We want to add a hand-operated caulking gun to our range, for builders and window fitters who get through several cartridges a day. It's a cheap product, about 300,000 a year. It takes the standard 300 ml cartridge: 49 mm outside, 215.5 mm long, 46 mm bore, 14.7 mm thread at the nozzle. The piston travels about 181 mm to empty it. Changing a cartridge has to take seconds, with gloves on.

Stiff sealant on a cold morning is the hard case. A 150 N squeeze should put at least 650 N on the piston, and a full cartridge shouldn't take more than 25 squeezes. Where the fingers pull, the reach round the grip and the open trigger should be no more than 100 mm. When the hand lets go, the sealant must stop running without the user doing anything else. People lose their knives, so the gun itself should cut spout tips up to 8 mm thick and break the foil at the bottom of an 80 mm spout. They also want to hang it on a ladder between beads, cartridge and all. Keep it under 650 g empty, and no longer than 340 mm with the plunger pushed right in, so that it fits our shelf carton. It will live in vans and get rained on.

We're a sheet-metal press shop with a paint line. We have no casting or moulding, and at this price the assembly has to be short, simple handwork.

---

**What the squeeze has to do**

The brief asks for 650 N on the piston, so I rate the gun for 750 N. That force runs in a loop: rod, piston, cartridge, front of the barrel, back along the barrel to the handle, pivot, trigger, drive plate and rod again.

Force and speed pull against each other. Twenty-five squeezes over 181 mm means at least 7.3 mm a squeeze under load. The 100 mm hand reach limits how far the trigger can open.

**An open barrel**

A closed tube needs an end cap to undo at every change. It is also heavy. A half tube of 1 mm steel, 221 mm long, weighs 140 g, and the other half would take the gun from 550 to about 690 g, over the limit. So the barrel is an open cradle between two cups.

The cradle's bore is 50.4 mm and the cup floors stand 226 mm apart. The 10.5 mm of end play lets the cartridge's tail go back over the plunger disc while its nose drops behind the front cup's lip. The nozzle lies in a 20 mm slot.

An open section is pulled off centre, because its centroid lies 16.4 mm below the rod. The stress at the rims is 750/81 + 750 × 16.4 × 16.4/5,050 = 49 MPa in the plain wall, which is low for S355. Three shallow ribs stiffen the thin wall, but step it out by 1.2 mm; the bending that this adds at the rims has to be worked out.

**Letting go must stop the flow**

A toothed rod with a pawl feeds well, but it holds the pressure until the user turns or releases the rod. I use a smooth 5.9 mm rod and a hardened plate with a 6 mm hole. Pushed off centre, the plate cocks 2.9° and bites. Released, it squares up and the rod is free.

A friction clip then holds the rod while a light spring (5 to 11 N) returns the plate. The clip presses with about 50 N on each side, so it holds 10 N on an oiled rod and 30 N on a dry one. Cartridge pressure above that pushes the rod back. The clip also floats 0.4 mm in its pocket.

**Making the plate bite, and let go**

When cocked, the hole's edges grip 2.10 mm apart along the rod. The push passes at least 11.9 mm below the rod, so the plate locks from a friction of 2.10/(2 × 11.9) = 0.088. An oiled rod gives about 0.10, a thin margin, so its bite at 750 N is to be tested.

Two details buy that margin. The hole is countersunk to a 1.8 mm land; the full 2.5 mm thickness would need 0.115 and slip. The plate's foot leans back 20° under the drive pin, which slants the push downward; a straight foot would need 0.098.

Unloaded, the plate lets go up to 2.10/5.9 = 0.36, so a dry rod at 0.3 is also freed. At rest the plate's bent top lies on the handle's back and its foot on the pin, which squares it.

**Trigger lever and hand reach**

The drive pin sits 14.3 mm from the pivot and the trigger turns 47°. The plate moves 11.5 mm. Cocking takes 1.4 mm and the clip's float 0.4 mm, which leaves 9.6 mm a squeeze. With play and give at full load I estimate 8 mm.

A pin at 12 mm would push harder, but leave about 6 mm under load and need 30 squeezes.

With the pull 85 mm down the trigger, the ratio is 6.9:1 as the plate bites and 5.6:1 at the end. Heels and lugs on the trigger's cheeks meet the handle's back at the two ends of travel.

**Rod and plunger**

The plate's couple and the downward part of its push bend the rod between its guides, 41 mm apart. The worst place is the end of the stroke, where the rear guide takes about 337 N, 24 mm behind the plate: 337 × 24/20.2 = 400 MPa, against 560 MPa for bright-drawn C45. Run right out, 218 mm of rod buckles at π² × 206,000 × 59.5/218² = 2,500 N with its ends held sideways.

The 38 mm disc is dished, so that its nut sits behind the pushing face. The rod's rear end is bent square, for pulling back.

**Hanging on a ladder**

The gun hangs by its handle. A hook on the rod would leave the clip to carry the gun and a 450 g cartridge, 9.8 N against the 10 N it holds on an oiled rod, and a sudden slide could shake the gun off the ladder onto someone below. So the handle's back runs on upward as a 12 mm strip and bends forward over the rung, with a mouth of 33 mm. The gun hangs nose down and leans with its open side up, which keeps the cartridge in the cradle. Pulling square at the strip's top, 9.8 N bends its root to 9.8 × 41/4.5 = 89 MPa, against 355 MPa for the steel.

**Opening the cartridge**

A hardened blade rides on the trigger, between its near cheek and the handle's wall. It sweeps across a 9 mm hole in that wall during the first 32° of a squeeze. The drive pin's head, as thick as the blade, runs by the far wall and keeps the edge near its hole.

A 2 mm wire folds under the barrel and swings out for the foil. A wave washer holds it where it is put.

**Made in a press shop**

At 300,000 a year, press tools pay for themselves.
- **Cups, cradle and trigger:** S355, blanked, pressed and trimmed. This asks for rounded corners and shallow ribs.
- **Handle, retainer and drive plate:** progressive dies. The handle is S355, the retainer S235 and the plate C45. Each has one thickness, with its holes clear of the bends. The plate's hole is sized after piercing, and the plate is then hardened.
- **Blade:** C45, stamped, hardened and ground on one bevel.
- **Clip:** hardened spring strip, formed with generous bends.
- **Return and trigger springs:** coiled from spring wire and phosphated.
- **Disc:** S355, blanked and dished.
- **Rod and wire:** C45, bent and zinc plated.
- **Rivets and drive pin:** cold headed and plated.

The frame and trigger are powder coated, so running gaps allow for about 0.07 mm a face. The M4 locking nut and the wave washer are bought.

**Putting it together**

1. Spot weld the retainer and handle to the rear cup, and both cups to the cradle, on a mandrel through the rod's holes. Coat the frame and the trigger.
2. Rivet the blade to the trigger with the drive pin. Put the trigger and its spring in from below and set the pivot rivet.
3. Rivet on the wire and its washer.
4. Drop in the plate and return spring from the top, reaching in beside the ladder hook, and place the disc.
5. Feed the oiled rod in from behind, and screw on the nut through the nozzle slot.
6. Push the clip over the rod from above.

**Check against the brief**

The changes called for below aren't in the model yet: it still has the shorter, thicker grip and trigger, the rod end that can hook over a rung, and the drive as it was before strengthening.

- **Cartridge:** met. There is 1.4 mm of play in the bore, and 218 mm of travel for the 181 needed.
- **Change in seconds, with gloves:** to be tested. There is no cap or catch to undo.
- **650 N from 150 N:** missed with a full hand, met only with the pull low on the trigger. At 85 mm the end of the stroke gives 840 N before friction, about 750 N after a tenth is lost. A full hand centred 60 mm down gets about 530 N, which misses, and must squeeze about 185 N. Before release the grip and trigger must be lengthened to centre a full hand 81 mm down (60 × 715/530, a tenth over the need), and slimmed from front to back to keep the little finger's reach within 100 mm; the reach and the drive's strength then have to be worked out again.
- **25 squeezes:** 19 with no load. About 23 at 750 N, to be tested.
- **Flow stops:** to be tested. The clip can leave up to 30 N on the piston.
- **Reach:** met, 88 mm at the pull and 99 mm at the trigger's tip.
- **Length and mass:** met, 300 mm and 550 g.
- **8 mm spout:** the hole is large enough. The blade runs within 0.5 mm of the wall at nominal sizes, but scatter can add 0.3 mm, so a clean cut is to be tested.
- **Foil at 80 mm:** met, the wire reaches 90 mm ahead.
- **Hanging:** met by the handle's hook, cartridge and all, on rungs up to 30 mm. The clip then holds only the plunger, 0.9 N against its 10 N.
- **Rain:** to be tested. The phosphated drive parts depend on their oil.
- **Daily use:** not shown. Wear of the plate and rod and fatigue of the springs must be tested over a working life, which the buyer has yet to state.
- **Assembly:** to be timed. It takes 13 spot welds, three rivets and a nut.
- **Cost:** not costed.

These weak spots are still open:
- A greased rod can slip. A lower drive pin and pivot, which let the plate bite on less friction, have to be worked out.
- Someone can still lay the rod's end over a rung, where an oiled rod may slide. The carton shows the gun hung by its hook, but that won't stop a fall: the rod's end must be reshaped so that it can't hook on.
- The plate marks the rod and may cut through its zinc, so the rain test needs a used rod.
- At the start of the bite a 150 N pull can make 1,030 N before friction, and I expect the drive to start yielding not far above that. A harder pull is likely, so its weakest part must be found and strengthened.
- After a gross overload on a dry rod, the plate may stick until the rod is pulled back, which keeps the pressure on. The load that does this must be worked out.

design.py (build123d, millimetres) builds the pieces and their assembly, and ends with product, the parts list, where each made piece names the folder of its shop programs. Its other words: bodies: what moves as one, the first standing still; joins: how the copies of a body hold; joints: a tree, each at 0 in the pose drawn; after: joints that move first; holds_by: the pair that keeps a setting, or hand, or load; flexible: thin and springy; stops: copies that meet at the end of a range; followers: pushed along until they touch; springs: their two ends; order: each copy with the way it comes from, and how far; show: about six seconds of the product at work; stands: false if it is held, hung or bolted down; set: formed after fitting; yearly: how many are made in a year; spec: the ratings, loads, sizes and flows of such a product; turn: leaves its place by turning.

FILE: design.py
"""Half-barrel caulking gun with a smooth rod and a dripless friction drive."""
from math import acos, asin, atan2, cos, degrees, hypot, radians, sin, sqrt, tan

from build123d import *

# Places are measured from where the rod's axis meets the back of the rear cup: x rearward, z up.

# Barrel: bore, length and slot take the 300 ml cartridge (49 x 215.5, nozzle thread 14.7)
BARREL_L = 229
CRADLE_BORE = 50.4
CUP_CORNER = 3.8  # as tight as this steel draws
CRADLE_T, CUP_T = 1, 1.5
REAR_CUP_L, FRONT_CUP_L, EAR_L = 15, 13, 4.5
SKIRT_TOP, EAR_FOOT, EAR_TOP = 2, 7.5, 21.5  # heights at which the front skirt falls back to the ears, and these round off
SLOT_W, SLOT_FLARE_Z, SLOT_MOUTH = 20, 17, 36  # nozzle slot, opening out to the cup's top
BEAD_R, BEAD_W, BEAD_H = 17, 9, 1.2  # stiffening ring in the front face
RIBS_X, RIB_W, RIB_H = (-192, -120, -41), 7, 1.2

# Rod and plunger
ROD_D, ROD_CHAMFER = 5.9, 0.4  # drawn wire, a running fit in the drive plate's hole
GUIDE_D = 6.3  # in the rear cup
PULL_X, PULL_R, PULL_L = 51.5, 15, 15  # the rear end, bent square for pulling back
TIP_D, TIP_L = 4, 8  # M4: it leads the rod through the drive, and its shoulder carries the disc
NUT_FLATS, NUT_HEX, NUT_COLLAR_D, NUT_H = 7, 3.2, 6.6, 5  # ISO 10511 M4
DISC_D, DISC_H = 38, 8  # enters the cartridge's 46 bore
DISC_T, DISC_NEST = 2, 0.4  # run right forward, it nests so far in the front cup's ring
DISH_FOOT_R, DISH_TOP_R, DISH_CORNER = 15, 10, 3
RIVET_PLAY = 0.3  # of the holes for rivets and the rod's tip, before coating

# Handle
HANDLE_W, HANDLE_T, HANDLE_BEND = 22.3, 1.5, 2.25
HEAD_H, BACK_X, BACK_LEAN = 22, 41.5, 8
BACK_UP, BACK_DOWN = 21, 124  # the back's length above and below the rod
THROAT, GRIP_TOE = (18, -32.5, 20), (39.5, -117.5, 29)  # x, z, radius
FLANGE_Y, FLANGE_H = 23, 11  # weld flanges
BACK_HOLE_D = 6.5  # the rod's rear guide
PIVOT_X, PIVOT_Z = 27, -25
CUTTER_X, CUTTER_Z, CUTTER_D, CUTTER_MOUTH = 14.5, -11, 9, 10.4
HANG_X, HANG_Z, HANG_D = 24, 17, 3.5
HOOK_UP, HOOK_L, HOOK_W, HOOK_CORNER = 62, 20, 12, 4  # ladder hook: the back runs on upward and bends forward over a 30 rung
PIVOT_HEAD_D, PIVOT_HEAD_H = 9, 2
PIVOT_D, PIVOT_TAIL_D, PIVOT_PEEN_D, PIVOT_PEEN_H = 5, 4, 6.5, 1.4

# Trigger, drawn hanging straight down from its pivot
TRIGGER_OPEN = 35
SQUEEZE = 47  # until its lugs meet the grip's back, with the finger face still about 8 ahead of the grip
TRIGGER_T, TRIGGER_CORNER, SIDE_PLAY = 1.5, 4, 0.4  # the play is before coating, which leaves 0.25 a side
TRIGGER_L, TRIGGER_FRONT, TRIGGER_REAR = 101, 16, 1.5
FLARE_Z, FLARE_R, FLARE_ARC = -90, 50, 22
TRIGGER_TOE, WAIST = (TRIGGER_REAR, -94, 21), (TRIGGER_REAR, -25, 40)  # x, z, radius
TRIGGER_RIB_Z, TRIGGER_RIB_R, TRIGGER_RIB_H, TRIGGER_RIB_BLEND = (-35, -82), 4.5, 1.1, 3
LUG_ROOT, CREST, NOTCH = (5.5, -14, 3), (-9, 18, 6), (-11, -4, 8)  # x, z, radius; the web ends at the notch
HEEL_UP, LUG_UP, STOP_L, PIVOT_PLAY = 12, -16, 7, 0.25  # the open and the closed stop, along the handle's back from the pivot
PIN_X, PIN_Z = -3, 14  # the drive pin is a shouldered rivet, which also fastens the blade
PIN_HEAD_D, PIN_D, PIN_TAIL_D, PIN_PEEN_D = 7.5, 5, 4, 5.7
PIN_PLAY = 0.2  # of its shank in the far cheek, which the coat takes up
COIL_R, COIL_WIRE, COIL_PITCH, COIL_TURNS, COIL_LEG = 4.5, 1.4, 1.45, 5, 28  # the trigger's spring, round the pivot
COIL_FREE = -30  # free, its legs stand so many degrees wider: 120 N mm open, 310 closed

# Spout cutter: the blade lies between the trigger and the near wall; the drive pin's head, as thick, keeps it there
BLADE_T, BLADE_EYE, BLADE_HOLE_D = 1.2, 6, 5.5
EDGE_ROOT, EDGE_TIP = (-10, 6), (-22, 13)
EDGE_START, EDGE_ANGLE, EDGE_LAND = 1.5, 35, 0.1  # its bevel

# Drive: the pin pushes the plate's foot, the plate cocks and bites the oiled rod, the clip holds the rod on the return
PLATE_W, PLATE_T, PLATE_BEND, PLATE_HOLE_D = 15, 2.5, 4, 6  # the hole is H7
PLATE_TOP, PLATE_CORNER = 13, 2
KNEE_Z, FOOT_L, FOOT_LEAN = -10, 6, 20  # the foot is bent back under the pin, whose slanting push cocks the plate harder
FOOT_W, FOOT_TAPER_Z = 12, (-3, -4.5)  # the foot narrows to hang between the trigger's cheeks
PLATE_LAND = 1.8  # the hole is countersunk from behind to this land, which locks on an oiled rod and lets go of a dry one
SPRING_D, SPRING_WIRE, SPRING_COILS, SPRING_FREE = 7.8, 0.6, 7, 29  # light, 5 to 11 N: the returning plate drags an oiled rod with 6 N
CLIP_W, CLIP_T, CLIP_BEND, CLIP_TOP, CLIP_WAIST, CLIP_TIP = 6, 0.8, 3.2, 12, -3.5, 4.5
CLIP_LEAN, CLIP_FLARE, CLIP_CORNER = 7, 35, 2  # its legs close in under the rod, and open again as a lead-in
CLIP_FREE = 5.5  # each leg is bent so many degrees further and presses with 50 N: it holds 10 N oiled, 30 N dry
CLIP_FLOAT = 0.4  # in its pocket
RETAINER_W, RETAINER_T, RETAINER_TOP, RETAINER_FOOT, RETAINER_HOLE_D = 14, 1.5, 8, -22, 6.5

# Puncture wire
WIRE_D, WIRE_L, WIRE_POINT, WIRE_EYE_R = 2, 101, 0.6, 3.2
WIRE_NECK, WIRE_CURL = 60, 290  # bends of the eye
WIRE_RIVET_IN = 8.3  # from the front face
WIRE_HEAD_D, WIRE_HEAD_H = 9.5, 1.2
WIRE_SHOULDER_D, WIRE_TAIL_D, WIRE_PEEN_D, WIRE_PEEN_H = 4, 3, 5, 0.8
PEEN_ROOM = 7  # a notch in the cradle sinks the peened end under the cartridge
WASHER_D, WASHER_BORE, WASHER_T, WASHER_GAP = 9, 4.3, 0.5, 0.7  # DIN 137 M4 and the gap that it presses in


def turned(point, angle):
    """A point of the side view, turned anticlockwise about the origin."""
    a = radians(angle)
    return point[0] * cos(a) - point[1] * sin(a), point[0] * sin(a) + point[1] * cos(a)


def on_back(up, ahead=0.0):
    """A point of the side view, measured along the handle's leaning back and ahead of it."""
    x, z = turned((-ahead, up), BACK_LEAN)
    return BACK_X + x, z


def push(squeeze):
    """How far the drive pin has pushed the plate's leaning foot forward at this angle of the trigger."""
    rest, now = (turned((PIN_X, PIN_Z), angle - TRIGGER_OPEN - FOOT_LEAN)[0] for angle in (0, squeeze))
    return (rest - now) / cos(radians(FOOT_LEAN))


def ahead_of_back(x, z):
    """How far a point of the side view lies ahead of the handle's back."""
    return -turned((x - BACK_X, z), -BACK_LEAN)[0]


def stop_face(squeeze, up):
    """The ends of a flat on the trigger's cheeks that lies on the handle's back at this angle of the trigger."""
    return [(*turned((PIVOT_AHEAD - STOP_AHEAD, up + end), TRIGGER_OPEN + BACK_LEAN - squeeze), 1.5) for end in (-STOP_L / 2, STOP_L / 2)]


def leg_angle(gap):
    """The angle at which a leg of the trigger's spring meets a wall that lies so far from the pivot."""
    r = COIL_R + COIL_WIRE / 2
    return degrees(asin(gap / hypot(r, COIL_LEG)) - atan2(r, COIL_LEG))


# Sizes that follow
CRADLE_R = CRADLE_BORE / 2 + CRADLE_T
CUP_R = CRADLE_R + CUP_T
HANDLE_IN = HANDLE_W - 2 * HANDLE_T
HANDLE_CORNER = HANDLE_BEND + HANDLE_T
BACK_HOLE_UP = HANDLE_T / 2 * tan(radians(BACK_LEAN))  # centres the square-punched hole on the rod
AXIS_H = -on_back(-BACK_DOWN, HANDLE_CORNER)[1]
PIN_AT = Vector(PIVOT_X, PIVOT_Z) + Vector(turned((PIN_X, PIN_Z), -TRIGGER_OPEN))
TRIGGER_W = HANDLE_IN - 2 * (BLADE_T + SIDE_PLAY)
PIN_SET_D = PIN_TAIL_D + RIVET_PLAY  # setting swells the tail until it fills the near cheek and the blade
PIVOT_AHEAD = ahead_of_back(PIVOT_X, PIVOT_Z)
# The cheeks land where the handle's back just begins to curve, this far ahead of its outside.
STOP_AHEAD = HANDLE_CORNER - sqrt(HANDLE_BEND**2 - (TRIGGER_W / 2 - HANDLE_W / 2 + HANDLE_CORNER) ** 2)
HEEL, LUG = stop_face(0, HEEL_UP), stop_face(SQUEEZE, LUG_UP)
FRONT_LEG = -TRIGGER_OPEN - leg_angle(TRIGGER_FRONT - TRIGGER_T)  # from straight down
REAR_LEG = BACK_LEAN + leg_angle(PIVOT_AHEAD - HANDLE_T)
COIL_WRAP = 360 * COIL_TURNS + 180 + FRONT_LEG - REAR_LEG
COIL_L = COIL_PITCH * COIL_WRAP / 360
FRONT_TIP, REAR_TIP = turned((-COIL_R, -COIL_LEG), FRONT_LEG), turned((COIL_R, -COIL_LEG), REAR_LEG)
PLATE_X = PIN_AT.X - PIN_D / 2 / cos(radians(FOOT_LEAN)) - (KNEE_Z - PIN_AT.Y) * tan(radians(FOOT_LEAN)) - PLATE_T
PLATE_L = on_back(0, HANDLE_T)[0] - (PLATE_TOP - on_back(0, HANDLE_T)[1]) * tan(radians(BACK_LEAN)) - PLATE_X
POCKET_Z = CLIP_WAIST - CLIP_TIP * cos(radians(CLIP_FLARE))
RETAINER_X = CLIP_W + CLIP_FLOAT
SPRING_X = RETAINER_X + RETAINER_T
SPRING_L = PLATE_X - SPRING_X
DISC_X = CUP_T - DISC_NEST - BARREL_L
DISC_BACK_X = DISC_X + DISC_H
ROD_TRAVEL = -CUP_T - DISC_BACK_X
WIRE_X = WIRE_RIVET_IN - BARREL_L
WIRE_SHOULDER_L = WIRE_D + WASHER_GAP
PLATE_MOUTH = PLATE_HOLE_D + 2 * (PLATE_T - PLATE_LAND)
BITE = degrees(acos(ROD_D / hypot(PLATE_HOLE_D, PLATE_LAND)) - atan2(PLATE_LAND, PLATE_HOLE_D))  # the plate cocks so far before it grips the rod

# Outlines: x (y for the flange and the foot's taper), z and a corner radius; holes: x, z and a diameter
HANDLE_SIDE = [(HANDLE_CORNER, HEAD_H), (on_back(BACK_UP, HANDLE_CORNER + 2)[0], HEAD_H, 2), (*on_back(BACK_UP, HANDLE_CORNER + 0.5), 1),
               on_back(BACK_UP), on_back(-BACK_DOWN), (*on_back(-BACK_DOWN, HANDLE_CORNER + 0.5), 1), GRIP_TOE, THROAT,
               (HANDLE_CORNER + 0.5, -HEAD_H, 1), (HANDLE_CORNER, -HEAD_H)]
LADDER_HOOK = [on_back(BACK_UP - 1), (*on_back(HOOK_UP), HANDLE_CORNER), on_back(HOOK_UP, HOOK_L), on_back(HOOK_UP - HANDLE_T, HOOK_L),
               (*on_back(HOOK_UP - HANDLE_T, HANDLE_T), HANDLE_BEND), on_back(BACK_UP - 1, HANDLE_T)]
FLANGE = [(HANDLE_W / 2 + HANDLE_BEND, HEAD_H), (FLANGE_Y, FLANGE_H, 6), (FLANGE_Y, -FLANGE_H, 6), (HANDLE_W / 2 + HANDLE_BEND, -HEAD_H)]
WALL_HOLES = {-1: [(PIVOT_X, PIVOT_Z, PIVOT_D + RIVET_PLAY), (HANG_X, HANG_Z, HANG_D), (CUTTER_X, CUTTER_Z, CUTTER_D)],
              1: [(PIVOT_X, PIVOT_Z, PIVOT_TAIL_D + RIVET_PLAY), (HANG_X, HANG_Z, HANG_D)]}
CHEEK_HOLES = {side: [(0, 0, PIVOT_D + PIVOT_PLAY), (PIN_X, PIN_Z, d)] for side, d in ((-1, PIN_SET_D), (1, PIN_D + PIN_PLAY))}
BLADE = [(BLADE_EYE, -BLADE_EYE, 5), (PIN_X + BLADE_EYE, PIN_Z + BLADE_EYE, 5), (PIN_X - BLADE_EYE, PIN_Z + BLADE_EYE, 10),
         (*EDGE_TIP, 1), (*EDGE_ROOT, 1.5), (-BLADE_EYE, -BLADE_EYE, 5)]
FOOT_TAPER = [(PLATE_W / 2, FOOT_TAPER_Z[0], PLATE_CORNER), (FOOT_W / 2, FOOT_TAPER_Z[1], PLATE_CORNER)]


def outline(points, plane=Plane.XY):
    """A face through corner points; a third number rounds that corner."""
    with BuildSketch() as sketch:
        with BuildLine():
            Polyline([p[:2] for p in points], close=True)
        make_face()
        for x, y, radius in (p for p in points if len(p) > 2):
            fillet(sketch.vertices().sort_by_distance((x, y, 0))[0], radius)
    return plane * sketch.face()


def bead(centre, width, height, t, base):
    """Section of a pressed bead in a sheet that lies from base - t to base: the arcs of its crest side and of its hollow side."""
    r = (width**2 / 4 + height**2) / (4 * height)
    a = asin(width / 4 / r)
    sides = []
    for depth in (0, t):
        foot = [(centre + s * (width / 2 - (r + depth) * sin(k * a)), base + r - (r + depth) * cos(k * a)) for s in (-1, 1) for k in (0, 0.5, 1)]
        crest = (centre, base + height - depth)
        sides.append([foot[:3], [foot[2], crest, foot[5]], foot[:2:-1]])
    return sides


def cradle_line(depth, overrun=0.0):
    """The cradle's outside (depth 0) or inside (depth CRADLE_T) along its length, with the ribs."""
    r = CRADLE_R - depth
    with BuildLine() as line:
        end = (CUP_CORNER - BARREL_L - overrun, r)
        for x in RIBS_X:
            arcs = bead(x, RIB_W, RIB_H, CRADLE_T, CRADLE_R)[depth > 0]
            Line(end, arcs[0][0])
            for arc in arcs:
                ThreePointArc(*arc)
            end = arcs[-1][-1]
        Line(end, (overrun - CUP_CORNER, r))
    return line.wire()


def make_cradle():
    with BuildPart() as cradle:
        with BuildSketch():
            with BuildLine():
                add([cradle_line(0), cradle_line(CRADLE_T)])
                for x in (CUP_CORNER - BARREL_L, -CUP_CORNER):
                    Line((x, CRADLE_R), (x, CRADLE_R - CRADLE_T))
            make_face()
        revolve(axis=Axis((0, 0, 0), (-1, 0, 0)), revolution_arc=180)
        with BuildSketch():
            SlotCenterPoint((-BARREL_L, 0), (WIRE_X, 0), PEEN_ROOM)
        extrude(amount=-CUP_R, mode=Mode.SUBTRACT)
    return cradle.part


def cup_body(length, depth=0.0, beaded=False):
    """The solid that a cup's outside (depth 0) or inside (depth CUP_T) encloses; the floor is at x = 0, the mouth toward +x."""
    with BuildPart() as body:
        with BuildSketch():
            add(outline([(depth, 0), (length, 0), (length, CUP_R - depth), (depth, CUP_R - depth, CUP_CORNER - depth)]))
            if beaded:
                arcs = [[(-h, r) for r, h in arc] for arc in bead(BEAD_R, BEAD_W, BEAD_H, CUP_T, 0)[depth > 0]]
                with BuildLine():
                    for arc in arcs:
                        ThreePointArc(*arc)
                    Line(arcs[0][0], arcs[-1][-1])
                make_face()
        revolve(axis=Axis.X)
    return body.part


def make_rear_cup():
    with BuildPart() as cup:
        add(cup_body(REAR_CUP_L))
        add(cup_body(REAR_CUP_L, CUP_T), mode=Mode.SUBTRACT)
        with Locations(Plane.YZ):
            Hole(GUIDE_D / 2)
    return cup.part


def make_front_cup():
    with BuildPart() as cup:
        add(cup_body(FRONT_CUP_L, beaded=True))
        add(cup_body(FRONT_CUP_L, CUP_T, beaded=True), mode=Mode.SUBTRACT)
        # The upper skirt is cut back, so that the cartridge drops in.
        skirt = [(FRONT_CUP_L, -CRADLE_R), (FRONT_CUP_L, SKIRT_TOP, 4), (EAR_L, EAR_FOOT, 6), (EAR_L, EAR_TOP, 3), (0, CRADLE_R - 1),
                 (0, CRADLE_BORE), (2 * FRONT_CUP_L, CRADLE_BORE), (2 * FRONT_CUP_L, -CRADLE_R)]
        extrude(outline(skirt, Plane.XZ), CRADLE_BORE, both=True, mode=Mode.SUBTRACT)
        with BuildSketch(Plane.YZ):
            Circle(SLOT_W / 2)
            flank = [(SLOT_W / 2, 0), (SLOT_W / 2, SLOT_FLARE_Z, 10), (SLOT_MOUTH / 2, CUP_R)]
            add(outline(flank + [(-y, *rest) for y, *rest in flank[::-1]]))
        extrude(amount=FRONT_CUP_L, both=True, mode=Mode.SUBTRACT)
        with Locations((WIRE_RIVET_IN, 0, 0)):
            Hole((WIRE_TAIL_D + RIVET_PLAY) / 2)
    return cup.part


def channel(width, depth, t, bend):
    """A U section that opens toward +x, with the outside of its web on x = 0."""
    w, r = width / 2, bend + t
    return [(depth, w), (0, w, r), (0, -w, r), (depth, -w), (depth, t - w), (t, t - w, bend), (t, w - t, bend), (depth, w - t)]


def make_handle():
    lean = radians(BACK_LEAN)
    back = Plane((BACK_X, 0, 0), x_dir=(-cos(lean), 0, -sin(lean)), z_dir=(-sin(lean), 0, cos(lean)))
    wall = HANDLE_IN / 2
    with BuildPart() as flange:
        angle = [(HANDLE_CORNER + 1, wall), (0, wall, HANDLE_CORNER), (0, FLANGE_Y), (HANDLE_T, FLANGE_Y), (HANDLE_T, HANDLE_W / 2, HANDLE_BEND), (HANDLE_CORNER + 1, HANDLE_W / 2)]
        extrude(outline(angle), HEAD_H, both=True)
        extrude(outline([(0, HEAD_H), *FLANGE, (0, -HEAD_H)], Plane.YZ), HANDLE_CORNER, both=True, mode=Mode.INTERSECT)
    with BuildPart() as hook:
        extrude(outline(LADDER_HOOK, Plane.XZ), HOOK_W / 2, both=True)
        fillet(hook.faces().sort_by(Axis.X)[0].edges().filter_by(Plane.XZ), HOOK_CORNER)
    with BuildPart() as handle:
        extrude(outline(channel(HANDLE_W, 2 * BACK_X, HANDLE_T, HANDLE_BEND), back), BACK_DOWN + 1, both=True)
        extrude(outline(HANDLE_SIDE, Plane.XZ), HANDLE_W, both=True, mode=Mode.INTERSECT)
        add([flange.part, flange.part.mirror(Plane.XZ), hook.part])
        with Locations(Plane(back.origin + back.z_dir * BACK_HOLE_UP, z_dir=-back.x_dir)):
            Hole(BACK_HOLE_D / 2, 2 * HANDLE_T)
        for side, holes in WALL_HOLES.items():
            for x, z, d in holes:
                with Locations(Plane((x, side * HANDLE_W / 2, z), z_dir=(0, side, 0))):
                    if d == CUTTER_D:
                        CounterSinkHole(d / 2, CUTTER_MOUTH / 2, 2 * HANDLE_T, 90)
                    else:
                        Hole(d / 2, 2 * HANDLE_T)
    return handle.part


def make_retainer():
    """Its foot is welded to the rear cup, its step is the floor of the clip's pocket, and its web seats the spring."""
    t = RETAINER_T
    step = [(0, RETAINER_FOOT), (0, POCKET_Z, 2 * t), (RETAINER_X, POCKET_Z, t), (RETAINER_X, RETAINER_TOP),
            (SPRING_X, RETAINER_TOP), (SPRING_X, POCKET_Z - t, 2 * t), (t, POCKET_Z - t, t), (t, RETAINER_FOOT)]
    with BuildPart() as retainer:
        extrude(outline(step, Plane.XZ), RETAINER_W / 2, both=True)
        corners = retainer.edges().filter_by(Axis.X).group_by(Axis.Z)
        fillet(corners[0] + corners[-1], 2 * t)
        with Locations(Plane.YZ.offset(SPRING_X)):
            Hole(RETAINER_HOLE_D / 2)
    return retainer.part


def clip_line(depth):
    """One leg of the clip, its inside (depth 0) or outside (depth CLIP_T), from the bow to the tip: y, z and a corner radius."""
    lean, flare = radians(CLIP_LEAN), radians(CLIP_FLARE)
    bow, waist = ((ROD_D / 2 + z * sin(lean)) / cos(lean) for z in (CLIP_TOP, CLIP_WAIST))
    mitre, mean = depth / cos((flare + lean) / 2), (flare - lean) / 2
    return [(bow + depth * (1 + sin(lean)) / cos(lean), CLIP_TOP + depth, CLIP_BEND + depth),
            (waist + mitre * cos(mean), CLIP_WAIST + mitre * sin(mean), CLIP_BEND + CLIP_T - depth),
            (waist + CLIP_TIP * sin(flare) + depth * cos(flare), POCKET_Z + depth * sin(flare))]


def make_friction_clip():
    """A hairpin of spring strip, pushed over the rod from above; it rubs on the rod's sides, clear of the plate's bites."""
    leg = clip_line(0) + clip_line(CLIP_T)[::-1]
    with BuildPart() as clip:
        extrude(outline(leg + [(-y, *rest) for y, *rest in leg[::-1]], Plane.YZ), CLIP_W, dir=(1, 0, 0))
        fillet([e for e in clip.edges() if abs(e.length - CLIP_T) < 0.01], CLIP_CORNER)
    return clip.part

def trigger_body(depth=0.0):
    """The solid that the trigger's outside (depth 0) or inside (depth TRIGGER_T) encloses, before it is trimmed."""
    front, top, rear = depth - TRIGGER_FRONT, 2 * PIN_Z, 2 * TRIGGER_FRONT
    with BuildPart() as body:
        with BuildSketch(Plane.XZ):
            with BuildLine():
                web = Line((front, top), (front, FLARE_Z))
                flare = JernArc(web @ 1, web % 1, FLARE_R + depth, -FLARE_ARC)
                Polyline(flare @ 1, (rear, (flare @ 1).Y), (rear, top), web @ 0)
            make_face()
        extrude(amount=TRIGGER_W / 2 - depth, both=True)
        fillet([e for e in body.edges() if e.center().X < front + 0.1 and abs(e.center().Y) > 1], TRIGGER_CORNER - depth)
        r, x = TRIGGER_RIB_R - depth, TRIGGER_RIB_R - TRIGGER_RIB_H - TRIGGER_FRONT
        with BuildSketch(Plane.XZ):
            with Locations((x, sum(TRIGGER_RIB_Z) / 2)):
                SlotCenterToCenter(TRIGGER_RIB_Z[0] - TRIGGER_RIB_Z[1], 2 * r, rotation=90)
            split(bisect_by=Plane.YZ.offset(x))
        revolve(axis=Axis((x, 0, 0), (0, 0, 1)))
        web = body.faces().filter_by(Plane.YZ).sort_by(Axis.X)[0]
        fillet(web.inner_wires()[0].edges(), TRIGGER_RIB_BLEND + depth)
    return body.part


def make_trigger():
    ahead = -TRIGGER_FRONT - 2 * TRIGGER_CORNER
    cheek = [(ahead, NOTCH[1]), (ahead, -TRIGGER_L - 1), (-TRIGGER_FRONT, -TRIGGER_L), TRIGGER_TOE, WAIST, LUG_ROOT, *LUG, *HEEL, CREST, NOTCH]
    with BuildPart() as trigger:
        add(trigger_body())
        add(trigger_body(TRIGGER_T), mode=Mode.SUBTRACT)
        extrude(outline(cheek, Plane.XZ), TRIGGER_W, both=True, mode=Mode.INTERSECT)
        for side, holes in CHEEK_HOLES.items():
            for x, z, d in holes:
                with Locations(Plane((x, side * TRIGGER_W / 2, z), z_dir=(0, side, 0))):
                    Hole(d / 2, 2 * TRIGGER_T)
    return trigger.part


def bevel_edge():
    """Start and end of the blade's ground edge, which runs on past the tip."""
    root, tip = Vector(EDGE_ROOT), Vector(EDGE_TIP)
    along = (tip - root).normalized()
    return root + along * EDGE_START, tip + along

def make_cutter_blade():
    """It lies on the trigger with z = 0, on the pivot and the drive pin; its edge sweeps across the cutter hole."""
    start, end = bevel_edge()
    edge = Plane((start.X, start.Y, BLADE_T - EDGE_LAND), x_dir=(start - end).cross(Vector(0, 0, -1)), z_dir=start - end)
    with BuildPart() as blade:
        extrude(outline(BLADE), BLADE_T, dir=(0, 0, 1))
        wedge = [(0, 0), (BLADE_T / tan(radians(EDGE_ANGLE)), -BLADE_T), (-1, -BLADE_T), (-1, 0)]
        extrude(outline(wedge, edge), (end - start).length, dir=end - start, mode=Mode.SUBTRACT)
        Hole(BLADE_HOLE_D / 2)
        with Locations((PIN_X, PIN_Z, BLADE_T)):
            CounterSinkHole(PIN_SET_D / 2, PIN_PEEN_D / 2, 2 * BLADE_T, 90)
    return blade.part


def make_trigger_spring():
    """Its legs bear on the trigger's web and the handle's back; a squeeze winds it tighter."""
    with BuildPart() as spring:
        with BuildLine() as path:
            coil = Helix(COIL_PITCH, COIL_L, COIL_R, mode=Mode.PRIVATE).rotate(Axis.Z, REAR_LEG).translate((0, 0, -COIL_L / 2))
            add(coil)
            Line((*REAR_TIP, -COIL_L / 2), coil @ 0)
            Line(coil @ 1, (*FRONT_TIP, COIL_L / 2))
        with BuildSketch(Plane(path.wire() @ 0, z_dir=path.wire() % 0)):
            Circle(COIL_WIRE / 2)
        sweep(path=path.wire(), is_frenet=True)
    return spring.part


def make_drive_plate():
    """At rest its bent top lies on the handle's back, which squares the plate and frees the rod."""
    toe = [(PLATE_T + x, KNEE_Z + z) for x, z in (turned((-depth, -FOOT_L), FOOT_LEAN) for depth in (0, PLATE_T))]
    angle = [(0, KNEE_Z - PLATE_T * tan(radians(FOOT_LEAN / 2)), PLATE_BEND + PLATE_T), (0, PLATE_TOP, PLATE_BEND + PLATE_T), (PLATE_L, PLATE_TOP),
             (PLATE_L, PLATE_TOP - PLATE_T), (PLATE_T, PLATE_TOP - PLATE_T, PLATE_BEND), (PLATE_T, KNEE_Z, PLATE_BEND), *toe]
    flank = [(PLATE_W / 2, PLATE_TOP), *FOOT_TAPER, (FOOT_W / 2, KNEE_Z - 2 * FOOT_L)]
    with BuildPart() as plate:
        extrude(outline(angle, Plane.XZ), PLATE_W / 2, both=True)
        fillet(plate.edges().filter_by(Axis.Z).group_by(Axis.X)[-1], PLATE_CORNER)
        extrude(outline(flank + [(-y, *rest) for y, *rest in flank[::-1]], Plane.YZ), PLATE_L, both=True, mode=Mode.INTERSECT)
        fillet(plate.faces().sort_by(Axis.Z)[0].edges().filter_by(Plane.XZ), PLATE_CORNER)
        with Locations(Plane.YZ.offset(PLATE_T)):
            CounterSinkHole(PLATE_HOLE_D / 2, PLATE_MOUTH / 2, 2 * PLATE_T, 90)
    return plate.part


def make_rod():
    """The shoulder that carries the disc lies at x = 0."""
    with BuildPart() as rod:
        with BuildLine() as path:
            run = Line((0, 0), (PULL_X - DISC_BACK_X, 0))
            bend = JernArc(run @ 1, run % 1, PULL_R, 90)
            Line(bend @ 1, bend @ 1 + (bend % 1) * PULL_L)
        with BuildSketch(Plane.YZ):
            Circle(ROD_D / 2)
        sweep(path=Plane.XZ * path.wire())
        chamfer(rod.faces().filter_by(GeomType.PLANE).sort_by(Axis.Z)[-1].edges(), ROD_CHAMFER)
        with BuildSketch(Plane.YZ):
            Circle(TIP_D / 2)
        extrude(amount=-TIP_L)
        chamfer(rod.faces().sort_by(Axis.X)[0].edges(), ROD_CHAMFER)
    return rod.part


def disc_line(depth, rim=DISC_D / 2):
    """The disc's back (depth 0) or front (depth DISC_T) from the axis to the rim: x, r and a corner radius."""
    shift = depth * tan(atan2(DISC_H - DISC_T, DISH_FOOT_R - DISH_TOP_R) / 2)
    return [(DISC_H - depth, 0), (DISC_H - depth, DISH_TOP_R - shift, DISH_CORNER + DISC_T - depth),
            (DISC_T - depth, DISH_FOOT_R - shift, DISH_CORNER + depth), (DISC_T - depth, rim)]


def make_plunger_disc():
    with BuildPart() as disc:
        revolve(outline(disc_line(0) + disc_line(DISC_T)[::-1]), Axis.X)
        with Locations(Plane.YZ):
            Hole((TIP_D + RIVET_PLAY) / 2)
    return disc.part


def make_disc_nut():
    with BuildPart() as nut:
        with BuildSketch():
            RegularPolygon(NUT_FLATS / 2, 6, major_radius=False)
        extrude(amount=NUT_HEX)
        with BuildSketch():
            Circle(NUT_COLLAR_D / 2)
        extrude(amount=NUT_H)
        Hole(TIP_D / 2)
    return nut.part


def rivet(head_d, head_h, shoulder_d, shoulder_l, tail_d, grip, peen_d, peen_h=0):
    """A shouldered rivet as set: the domed head stands on z = 0, the shank points to -z. Without peen_h it is set flush in a countersink."""
    rim, end, sunk = head_h / 3, -shoulder_l - grip, 0 if peen_h else (peen_d - tail_d) / 2
    with BuildPart() as part:
        with BuildSketch(Plane.XZ):
            with BuildLine():
                TangentArc((0, head_h), (head_d / 2, rim), tangent=(1, 0))
                Polyline((head_d / 2, rim), (head_d / 2, 0), (shoulder_d / 2, 0), (shoulder_d / 2, -shoulder_l), (tail_d / 2, -shoulder_l), (tail_d / 2, end + sunk), (peen_d / 2, end))
                if peen_h:
                    TangentArc((0, end - peen_h), (peen_d / 2, end), tangent=(1, 0))
                else:
                    Line((0, end), (peen_d / 2, end))
                Line((0, end - peen_h), (0, head_h))
            make_face()
        revolve(axis=Axis.Z)
    return part.part


def make_pivot_rivet():
    return rivet(PIVOT_HEAD_D, PIVOT_HEAD_H, PIVOT_D, HANDLE_W - HANDLE_T, PIVOT_TAIL_D, HANDLE_T, PIVOT_PEEN_D, PIVOT_PEEN_H)


def make_drive_pin():
    return rivet(PIN_HEAD_D, BLADE_T, PIN_D, TRIGGER_W - TRIGGER_T, PIN_SET_D, TRIGGER_T + BLADE_T, PIN_PEEN_D)


def make_wire_rivet():
    seat = CUP_R - sqrt(CRADLE_R**2 - WIRE_PEEN_D**2 / 4)
    return rivet(WIRE_HEAD_D, WIRE_HEAD_H, WIRE_SHOULDER_D, WIRE_SHOULDER_L, WIRE_TAIL_D, seat, WIRE_PEEN_D, WIRE_PEEN_H)


def make_puncture_wire():
    """The eye is centred on the origin."""
    neck_x = 2 * WIRE_EYE_R * sin(radians(WIRE_NECK))
    with BuildPart() as wire:
        with BuildLine() as path:
            shank = Line((WIRE_L, 0), (neck_x, 0))
            neck = JernArc(shank @ 1, shank % 1, WIRE_EYE_R, -WIRE_NECK)
            JernArc(neck @ 1, neck % 1, WIRE_EYE_R, WIRE_CURL)
        with BuildSketch(Plane.YZ.offset(WIRE_L)):
            Circle(WIRE_D / 2)
        sweep(path=path.wire())
        chamfer(wire.faces().sort_by(Axis.X)[-1].edges(), WIRE_POINT)
    return wire.part


def tube(outside, bore, length):
    with BuildPart() as part:
        with BuildSketch():
            Circle(outside / 2)
            Circle(bore / 2, mode=Mode.SUBTRACT)
        extrude(amount=length)
    return part.part


def make_return_spring():
    return tube(SPRING_D, SPRING_D - 2 * SPRING_WIRE, SPRING_L)


def make_wave_washer():
    # Drawn flat; its waves fill WASHER_GAP and press the eye on the cup
    return tube(WASHER_D, WASHER_BORE, WASHER_T)


def at(x, y=0.0, z=0.0):
    """A place in the product: the lowest point of the grip is at z = 0."""
    return x, y, AXIS_H + z


if __name__ == "__main__":
    assembly = Compound(children=[
        Location(at(0)) * make_handle(),  # Handle-1
        Location(at(0)) * make_retainer(),  # Retainer-1
        Location(at(0), (0, 0, 180)) * make_rear_cup(),  # Rear cup-1
        Location(at(0)) * make_cradle(),  # Cradle-1
        Location(at(-BARREL_L)) * make_front_cup(),  # Front cup-1
        Location(at(PIVOT_X, 0, PIVOT_Z), (0, TRIGGER_OPEN, 0)) * make_trigger(),  # Trigger-1
        Location(at(PIVOT_X, -TRIGGER_W / 2, PIVOT_Z), (90, 0, -TRIGGER_OPEN)) * make_cutter_blade(),  # Cutter blade-1
        Location(at(PIN_AT.X, TRIGGER_W / 2, PIN_AT.Y), (-90, 0, 0)) * make_drive_pin(),  # Drive pin-1
        Location(at(PIVOT_X, 0, PIVOT_Z), (90, 0, 0)) * make_trigger_spring(),  # Trigger spring-1
        Location(at(PIVOT_X, -HANDLE_W / 2, PIVOT_Z), (90, 0, 0)) * make_pivot_rivet(),  # Pivot rivet-1
        Location(at(PLATE_X)) * make_drive_plate(),  # Drive plate-1
        Location(at(SPRING_X), (0, 90, 0)) * make_return_spring(),  # Return spring-1
        Location(at(0)) * make_friction_clip(),  # Friction clip-1
        Location(at(DISC_BACK_X)) * make_rod(),  # Rod-1
        Location(at(DISC_X)) * make_plunger_disc(),  # Plunger disc-1
        Location(at(DISC_BACK_X - DISC_T), (0, -90, 0)) * make_disc_nut(),  # Disc nut-1
        Location(at(WIRE_X, 0, -CUP_R - WIRE_D / 2)) * make_puncture_wire(),  # Puncture wire-1
        Location(at(WIRE_X, 0, -CUP_R - WIRE_D - WASHER_T)) * make_wave_washer(),  # Wave washer-1
        Location(at(WIRE_X, 0, -CUP_R - WIRE_SHOULDER_L), (180, 0, 0)) * make_wire_rivet(),  # Wire rivet-1
    ])

DRAWN_BACK = 130
TAKE_UP = min(a for a in range(SQUEEZE) if push(a) > (PLATE_TOP - PIN_AT.Y) * tan(radians(BITE)))  # the plate tips about its top until it bites
ADVANCE = push(SQUEEZE) - push(TAKE_UP)  # of the rod in one squeeze; the returning plate takes CLIP_FLOAT of it back
RED = "#8a1a22 paint"  # a powder coat
ZINC = "zinc steel"
PHOSPHATE = "blackened steel"  # phosphated and oiled
product = {
    "name": "Half-barrel caulking gun",
    "yearly": 300000,
    "pieces": {
        "Handle": {"folder": "handle", "material": "structural steel S355", "finish": RED},
        "Retainer": {"folder": "retainer", "material": "mild steel S235", "finish": RED},
        "Rear cup": {"folder": "rear_cup", "material": "structural steel S355", "finish": RED},
        "Cradle": {"folder": "cradle", "material": "structural steel S355", "finish": RED},
        "Front cup": {"folder": "front_cup", "material": "structural steel S355", "finish": RED},
        "Trigger": {"folder": "trigger", "material": "structural steel S355", "finish": RED},
        "Cutter blade": {"folder": "cutter_blade", "material": "steel C45", "finish": PHOSPHATE},
        "Drive pin": {"folder": "drive_pin", "material": "cold-heading steel C10C", "finish": ZINC, "set": True},
        "Trigger spring": {"folder": "trigger_spring", "material": "spring steel", "finish": PHOSPHATE, "flexible": True},
        "Pivot rivet": {"folder": "pivot_rivet", "material": "cold-heading steel C10C", "finish": ZINC, "set": True},
        "Drive plate": {"folder": "drive_plate", "material": "steel C45", "finish": PHOSPHATE},
        "Return spring": {"folder": "return_spring", "material": "spring steel", "finish": PHOSPHATE},
        "Friction clip": {"folder": "friction_clip", "material": "spring steel", "finish": PHOSPHATE, "flexible": True},
        "Rod": {"folder": "rod", "material": "steel C45", "finish": ZINC},
        "Plunger disc": {"folder": "plunger_disc", "material": "structural steel S355", "finish": ZINC},
        "Disc nut": {"bought": "ISO10511 M4", "finish": ZINC},
        "Puncture wire": {"folder": "puncture_wire", "material": "steel C45", "finish": ZINC},
        "Wave washer": {"bought": "DIN137 M4"},
        "Wire rivet": {"folder": "wire_rivet", "material": "cold-heading steel C10C", "finish": ZINC, "set": True},
    },
    "bodies": {
        "frame": ["Handle-1"],
        "trigger": ["Trigger-1", "Cutter blade-1", "Drive pin-1"],
        "plate": ["Drive plate-1"],
        "plunger": ["Rod-1", "Plunger disc-1", "Disc nut-1"],
        "wire": ["Puncture wire-1"],
    },
    "joins": [
        # Spot welds with nuggets of 4.5, made on a mandrel through the rod's holes before coating.
        ["Retainer-1", "Rear cup-1", "weld"],  # one, in the foot
        ["Rear cup-1", "Handle-1", "weld"],  # two in each flange
        ["Cradle-1", "Rear cup-1", "weld"],  # four
        ["Front cup-1", "Cradle-1", "weld"],  # four
        ["Drive pin-1", "Trigger-1", "stake"],
        ["Drive pin-1", "Cutter blade-1", "stake"],
        ["Pivot rivet-1", "Handle-1", "stake"],
        ["Wire rivet-1", "Front cup-1", "stake"],
    ],
    "joints": [
        # Its spring opens the trigger; only the hand keeps it squeezed.
        {"name": "squeeze", "type": "hinge", "on": "frame", "moves": "trigger", "at": at(PIVOT_X, 0, PIVOT_Z), "axis": [0, -1, 0], "range": [0, SQUEEZE], "holds_by": "hand"},
        {"name": "feed", "type": "turn-slide", "on": "frame", "moves": "plate", "at": at(PLATE_X + PLATE_LAND / 2), "axis": [-1, 0, 0], "about": [0, 1, 0],
         "range": {"slide": [0, push(SQUEEZE)], "turn": [0, BITE]}, "after": {"squeeze": TAKE_UP}},
        {"name": "rod", "type": "turn-slide", "on": "frame", "moves": "plunger", "at": at(0), "axis": [1, 0, 0],
         "range": {"slide": [0, ROD_TRAVEL], "turn": [-180, 180]}, "holds_by": ["Friction clip-1", "Rod-1"]},
        {"name": "wire", "type": "hinge", "on": "frame", "moves": "wire", "at": at(WIRE_X, 0, -CUP_R), "axis": [0, 0, -1], "holds_by": ["Wave washer-1", "Puncture wire-1"]},
    ],
    "stops": [
        {"joint": "squeeze", "at": 0, "between": ["Trigger-1", "Handle-1"]},
        {"joint": "squeeze", "at": SQUEEZE, "between": ["Trigger-1", "Handle-1"]},
        {"joint": "feed.slide", "at": 0, "between": ["Drive plate-1", "Handle-1"]},
        {"joint": "feed.turn", "at": BITE, "between": ["Drive plate-1", "Rod-1"]},
        {"joint": "rod.slide", "at": 0, "between": ["Plunger disc-1", "Front cup-1"]},
        {"joint": "rod.slide", "at": ROD_TRAVEL, "between": ["Plunger disc-1", "Rear cup-1"]},
    ],
    "followers": [{"joint": "feed.slide", "between": ["Drive plate-1", "Drive pin-1"], "toward": -1}],
    "springs": [{"copy": "Return spring-1", "from": ["frame", at(SPRING_X)], "to": ["plate", at(PLATE_X)]},
                {"copy": "Trigger spring-1", "from": ["frame", at(PIVOT_X + REAR_TIP[0], COIL_L / 2, PIVOT_Z + REAR_TIP[1])],
                 "to": ["trigger", at(PIVOT_X + FRONT_TIP[0], -COIL_L / 2, PIVOT_Z + FRONT_TIP[1])]}],
    "order": [
        {"put": ["Rear cup-1"]},
        {"put": ["Retainer-1"], "from": [1, 0, 0], "travel": 15},
        {"put": ["Handle-1"], "from": [1, 0, 0], "travel": 15},
        {"put": ["Cradle-1"], "from": [-1, 0, 0], "travel": 20},
        {"put": ["Front cup-1"], "from": [-1, 0, 0], "travel": 20},
        {"group": "lever", "steps": [{"put": ["Trigger-1"]}, {"put": ["Cutter blade-1"], "from": [0, -1, 0], "travel": 10},
                                     {"put": ["Drive pin-1"], "from": [0, 1, 0], "travel": 25}]},
        {"put": ["@lever"], "from": [-0.4, 0, -1], "travel": 70},
        {"put": ["Trigger spring-1"], "from": [-0.2, 0, -1], "travel": 90},  # its legs pinched together
        {"put": ["Pivot rivet-1"], "from": [0, -1, 0], "travel": 30},
        {"put": ["Puncture wire-1"], "from": [0, 0, -1], "travel": 15},
        {"put": ["Wave washer-1"], "from": [0, 0, -1], "travel": 15},
        {"put": ["Wire rivet-1"], "from": [0, 0, -1], "travel": 15},
        {"put": ["Drive plate-1"], "path": [[-8, 0, 0], [0, 0, 40], [0, 40, 0]]},  # in beside the ladder hook
        {"put": ["Return spring-1"], "from": [0, 0, 1], "travel": 35},  # squeezed to its fitted length
        {"put": ["Plunger disc-1"], "path": [[20, 0, 0], [0, 0, 55]]},
        {"put": ["Rod-1"], "from": [1, 0, 0], "travel": 280},  # oiled
        {"put": ["Disc nut-1"], "from": [-1, 0, 0], "travel": 20},  # through the nozzle slot
        {"put": ["Friction clip-1"], "from": [0, 0, 1], "travel": 35},
    ],
    "show": [
        {"move": {"wire": 180}, "seconds": 0.7},
        {"move": {"wire": 0, "rod.slide": DRAWN_BACK}, "seconds": 1.2},
        *[step for n in (1, 2, 3) for step in (
            {"move": {"squeeze": TAKE_UP, "feed.turn": BITE}, "seconds": 0.15},  # the plate cocks and bites
            {"move": {"squeeze": SQUEEZE, "rod.slide": DRAWN_BACK - n * ADVANCE}, "seconds": 0.7},  # it carries the rod
            {"move": {"squeeze": TAKE_UP}, "seconds": 0.4},  # it slides back while the clip holds the rod
            {"move": {"squeeze": 0, "feed.turn": 0}, "seconds": 0.15})],  # its top lands and squares it
    ],
    "stands": False,
    "spec": {
        "size": [300, 55, 184],
        "grams": 550,
        "work": [{"drive": "squeeze", "by": "hand", "out": "feed.slide", "travel": round(ADVANCE - CLIP_FLOAT, 1), "newtons": 750}],
        "loads": [{"joint": "squeeze", "newtons": 150}, {"on": "Front cup-1", "newtons": 750, "way": [-1, 0, 0]},
                  {"on": "Plunger disc-1", "newtons": 750, "way": [1, 0, 0]}],
    },
}
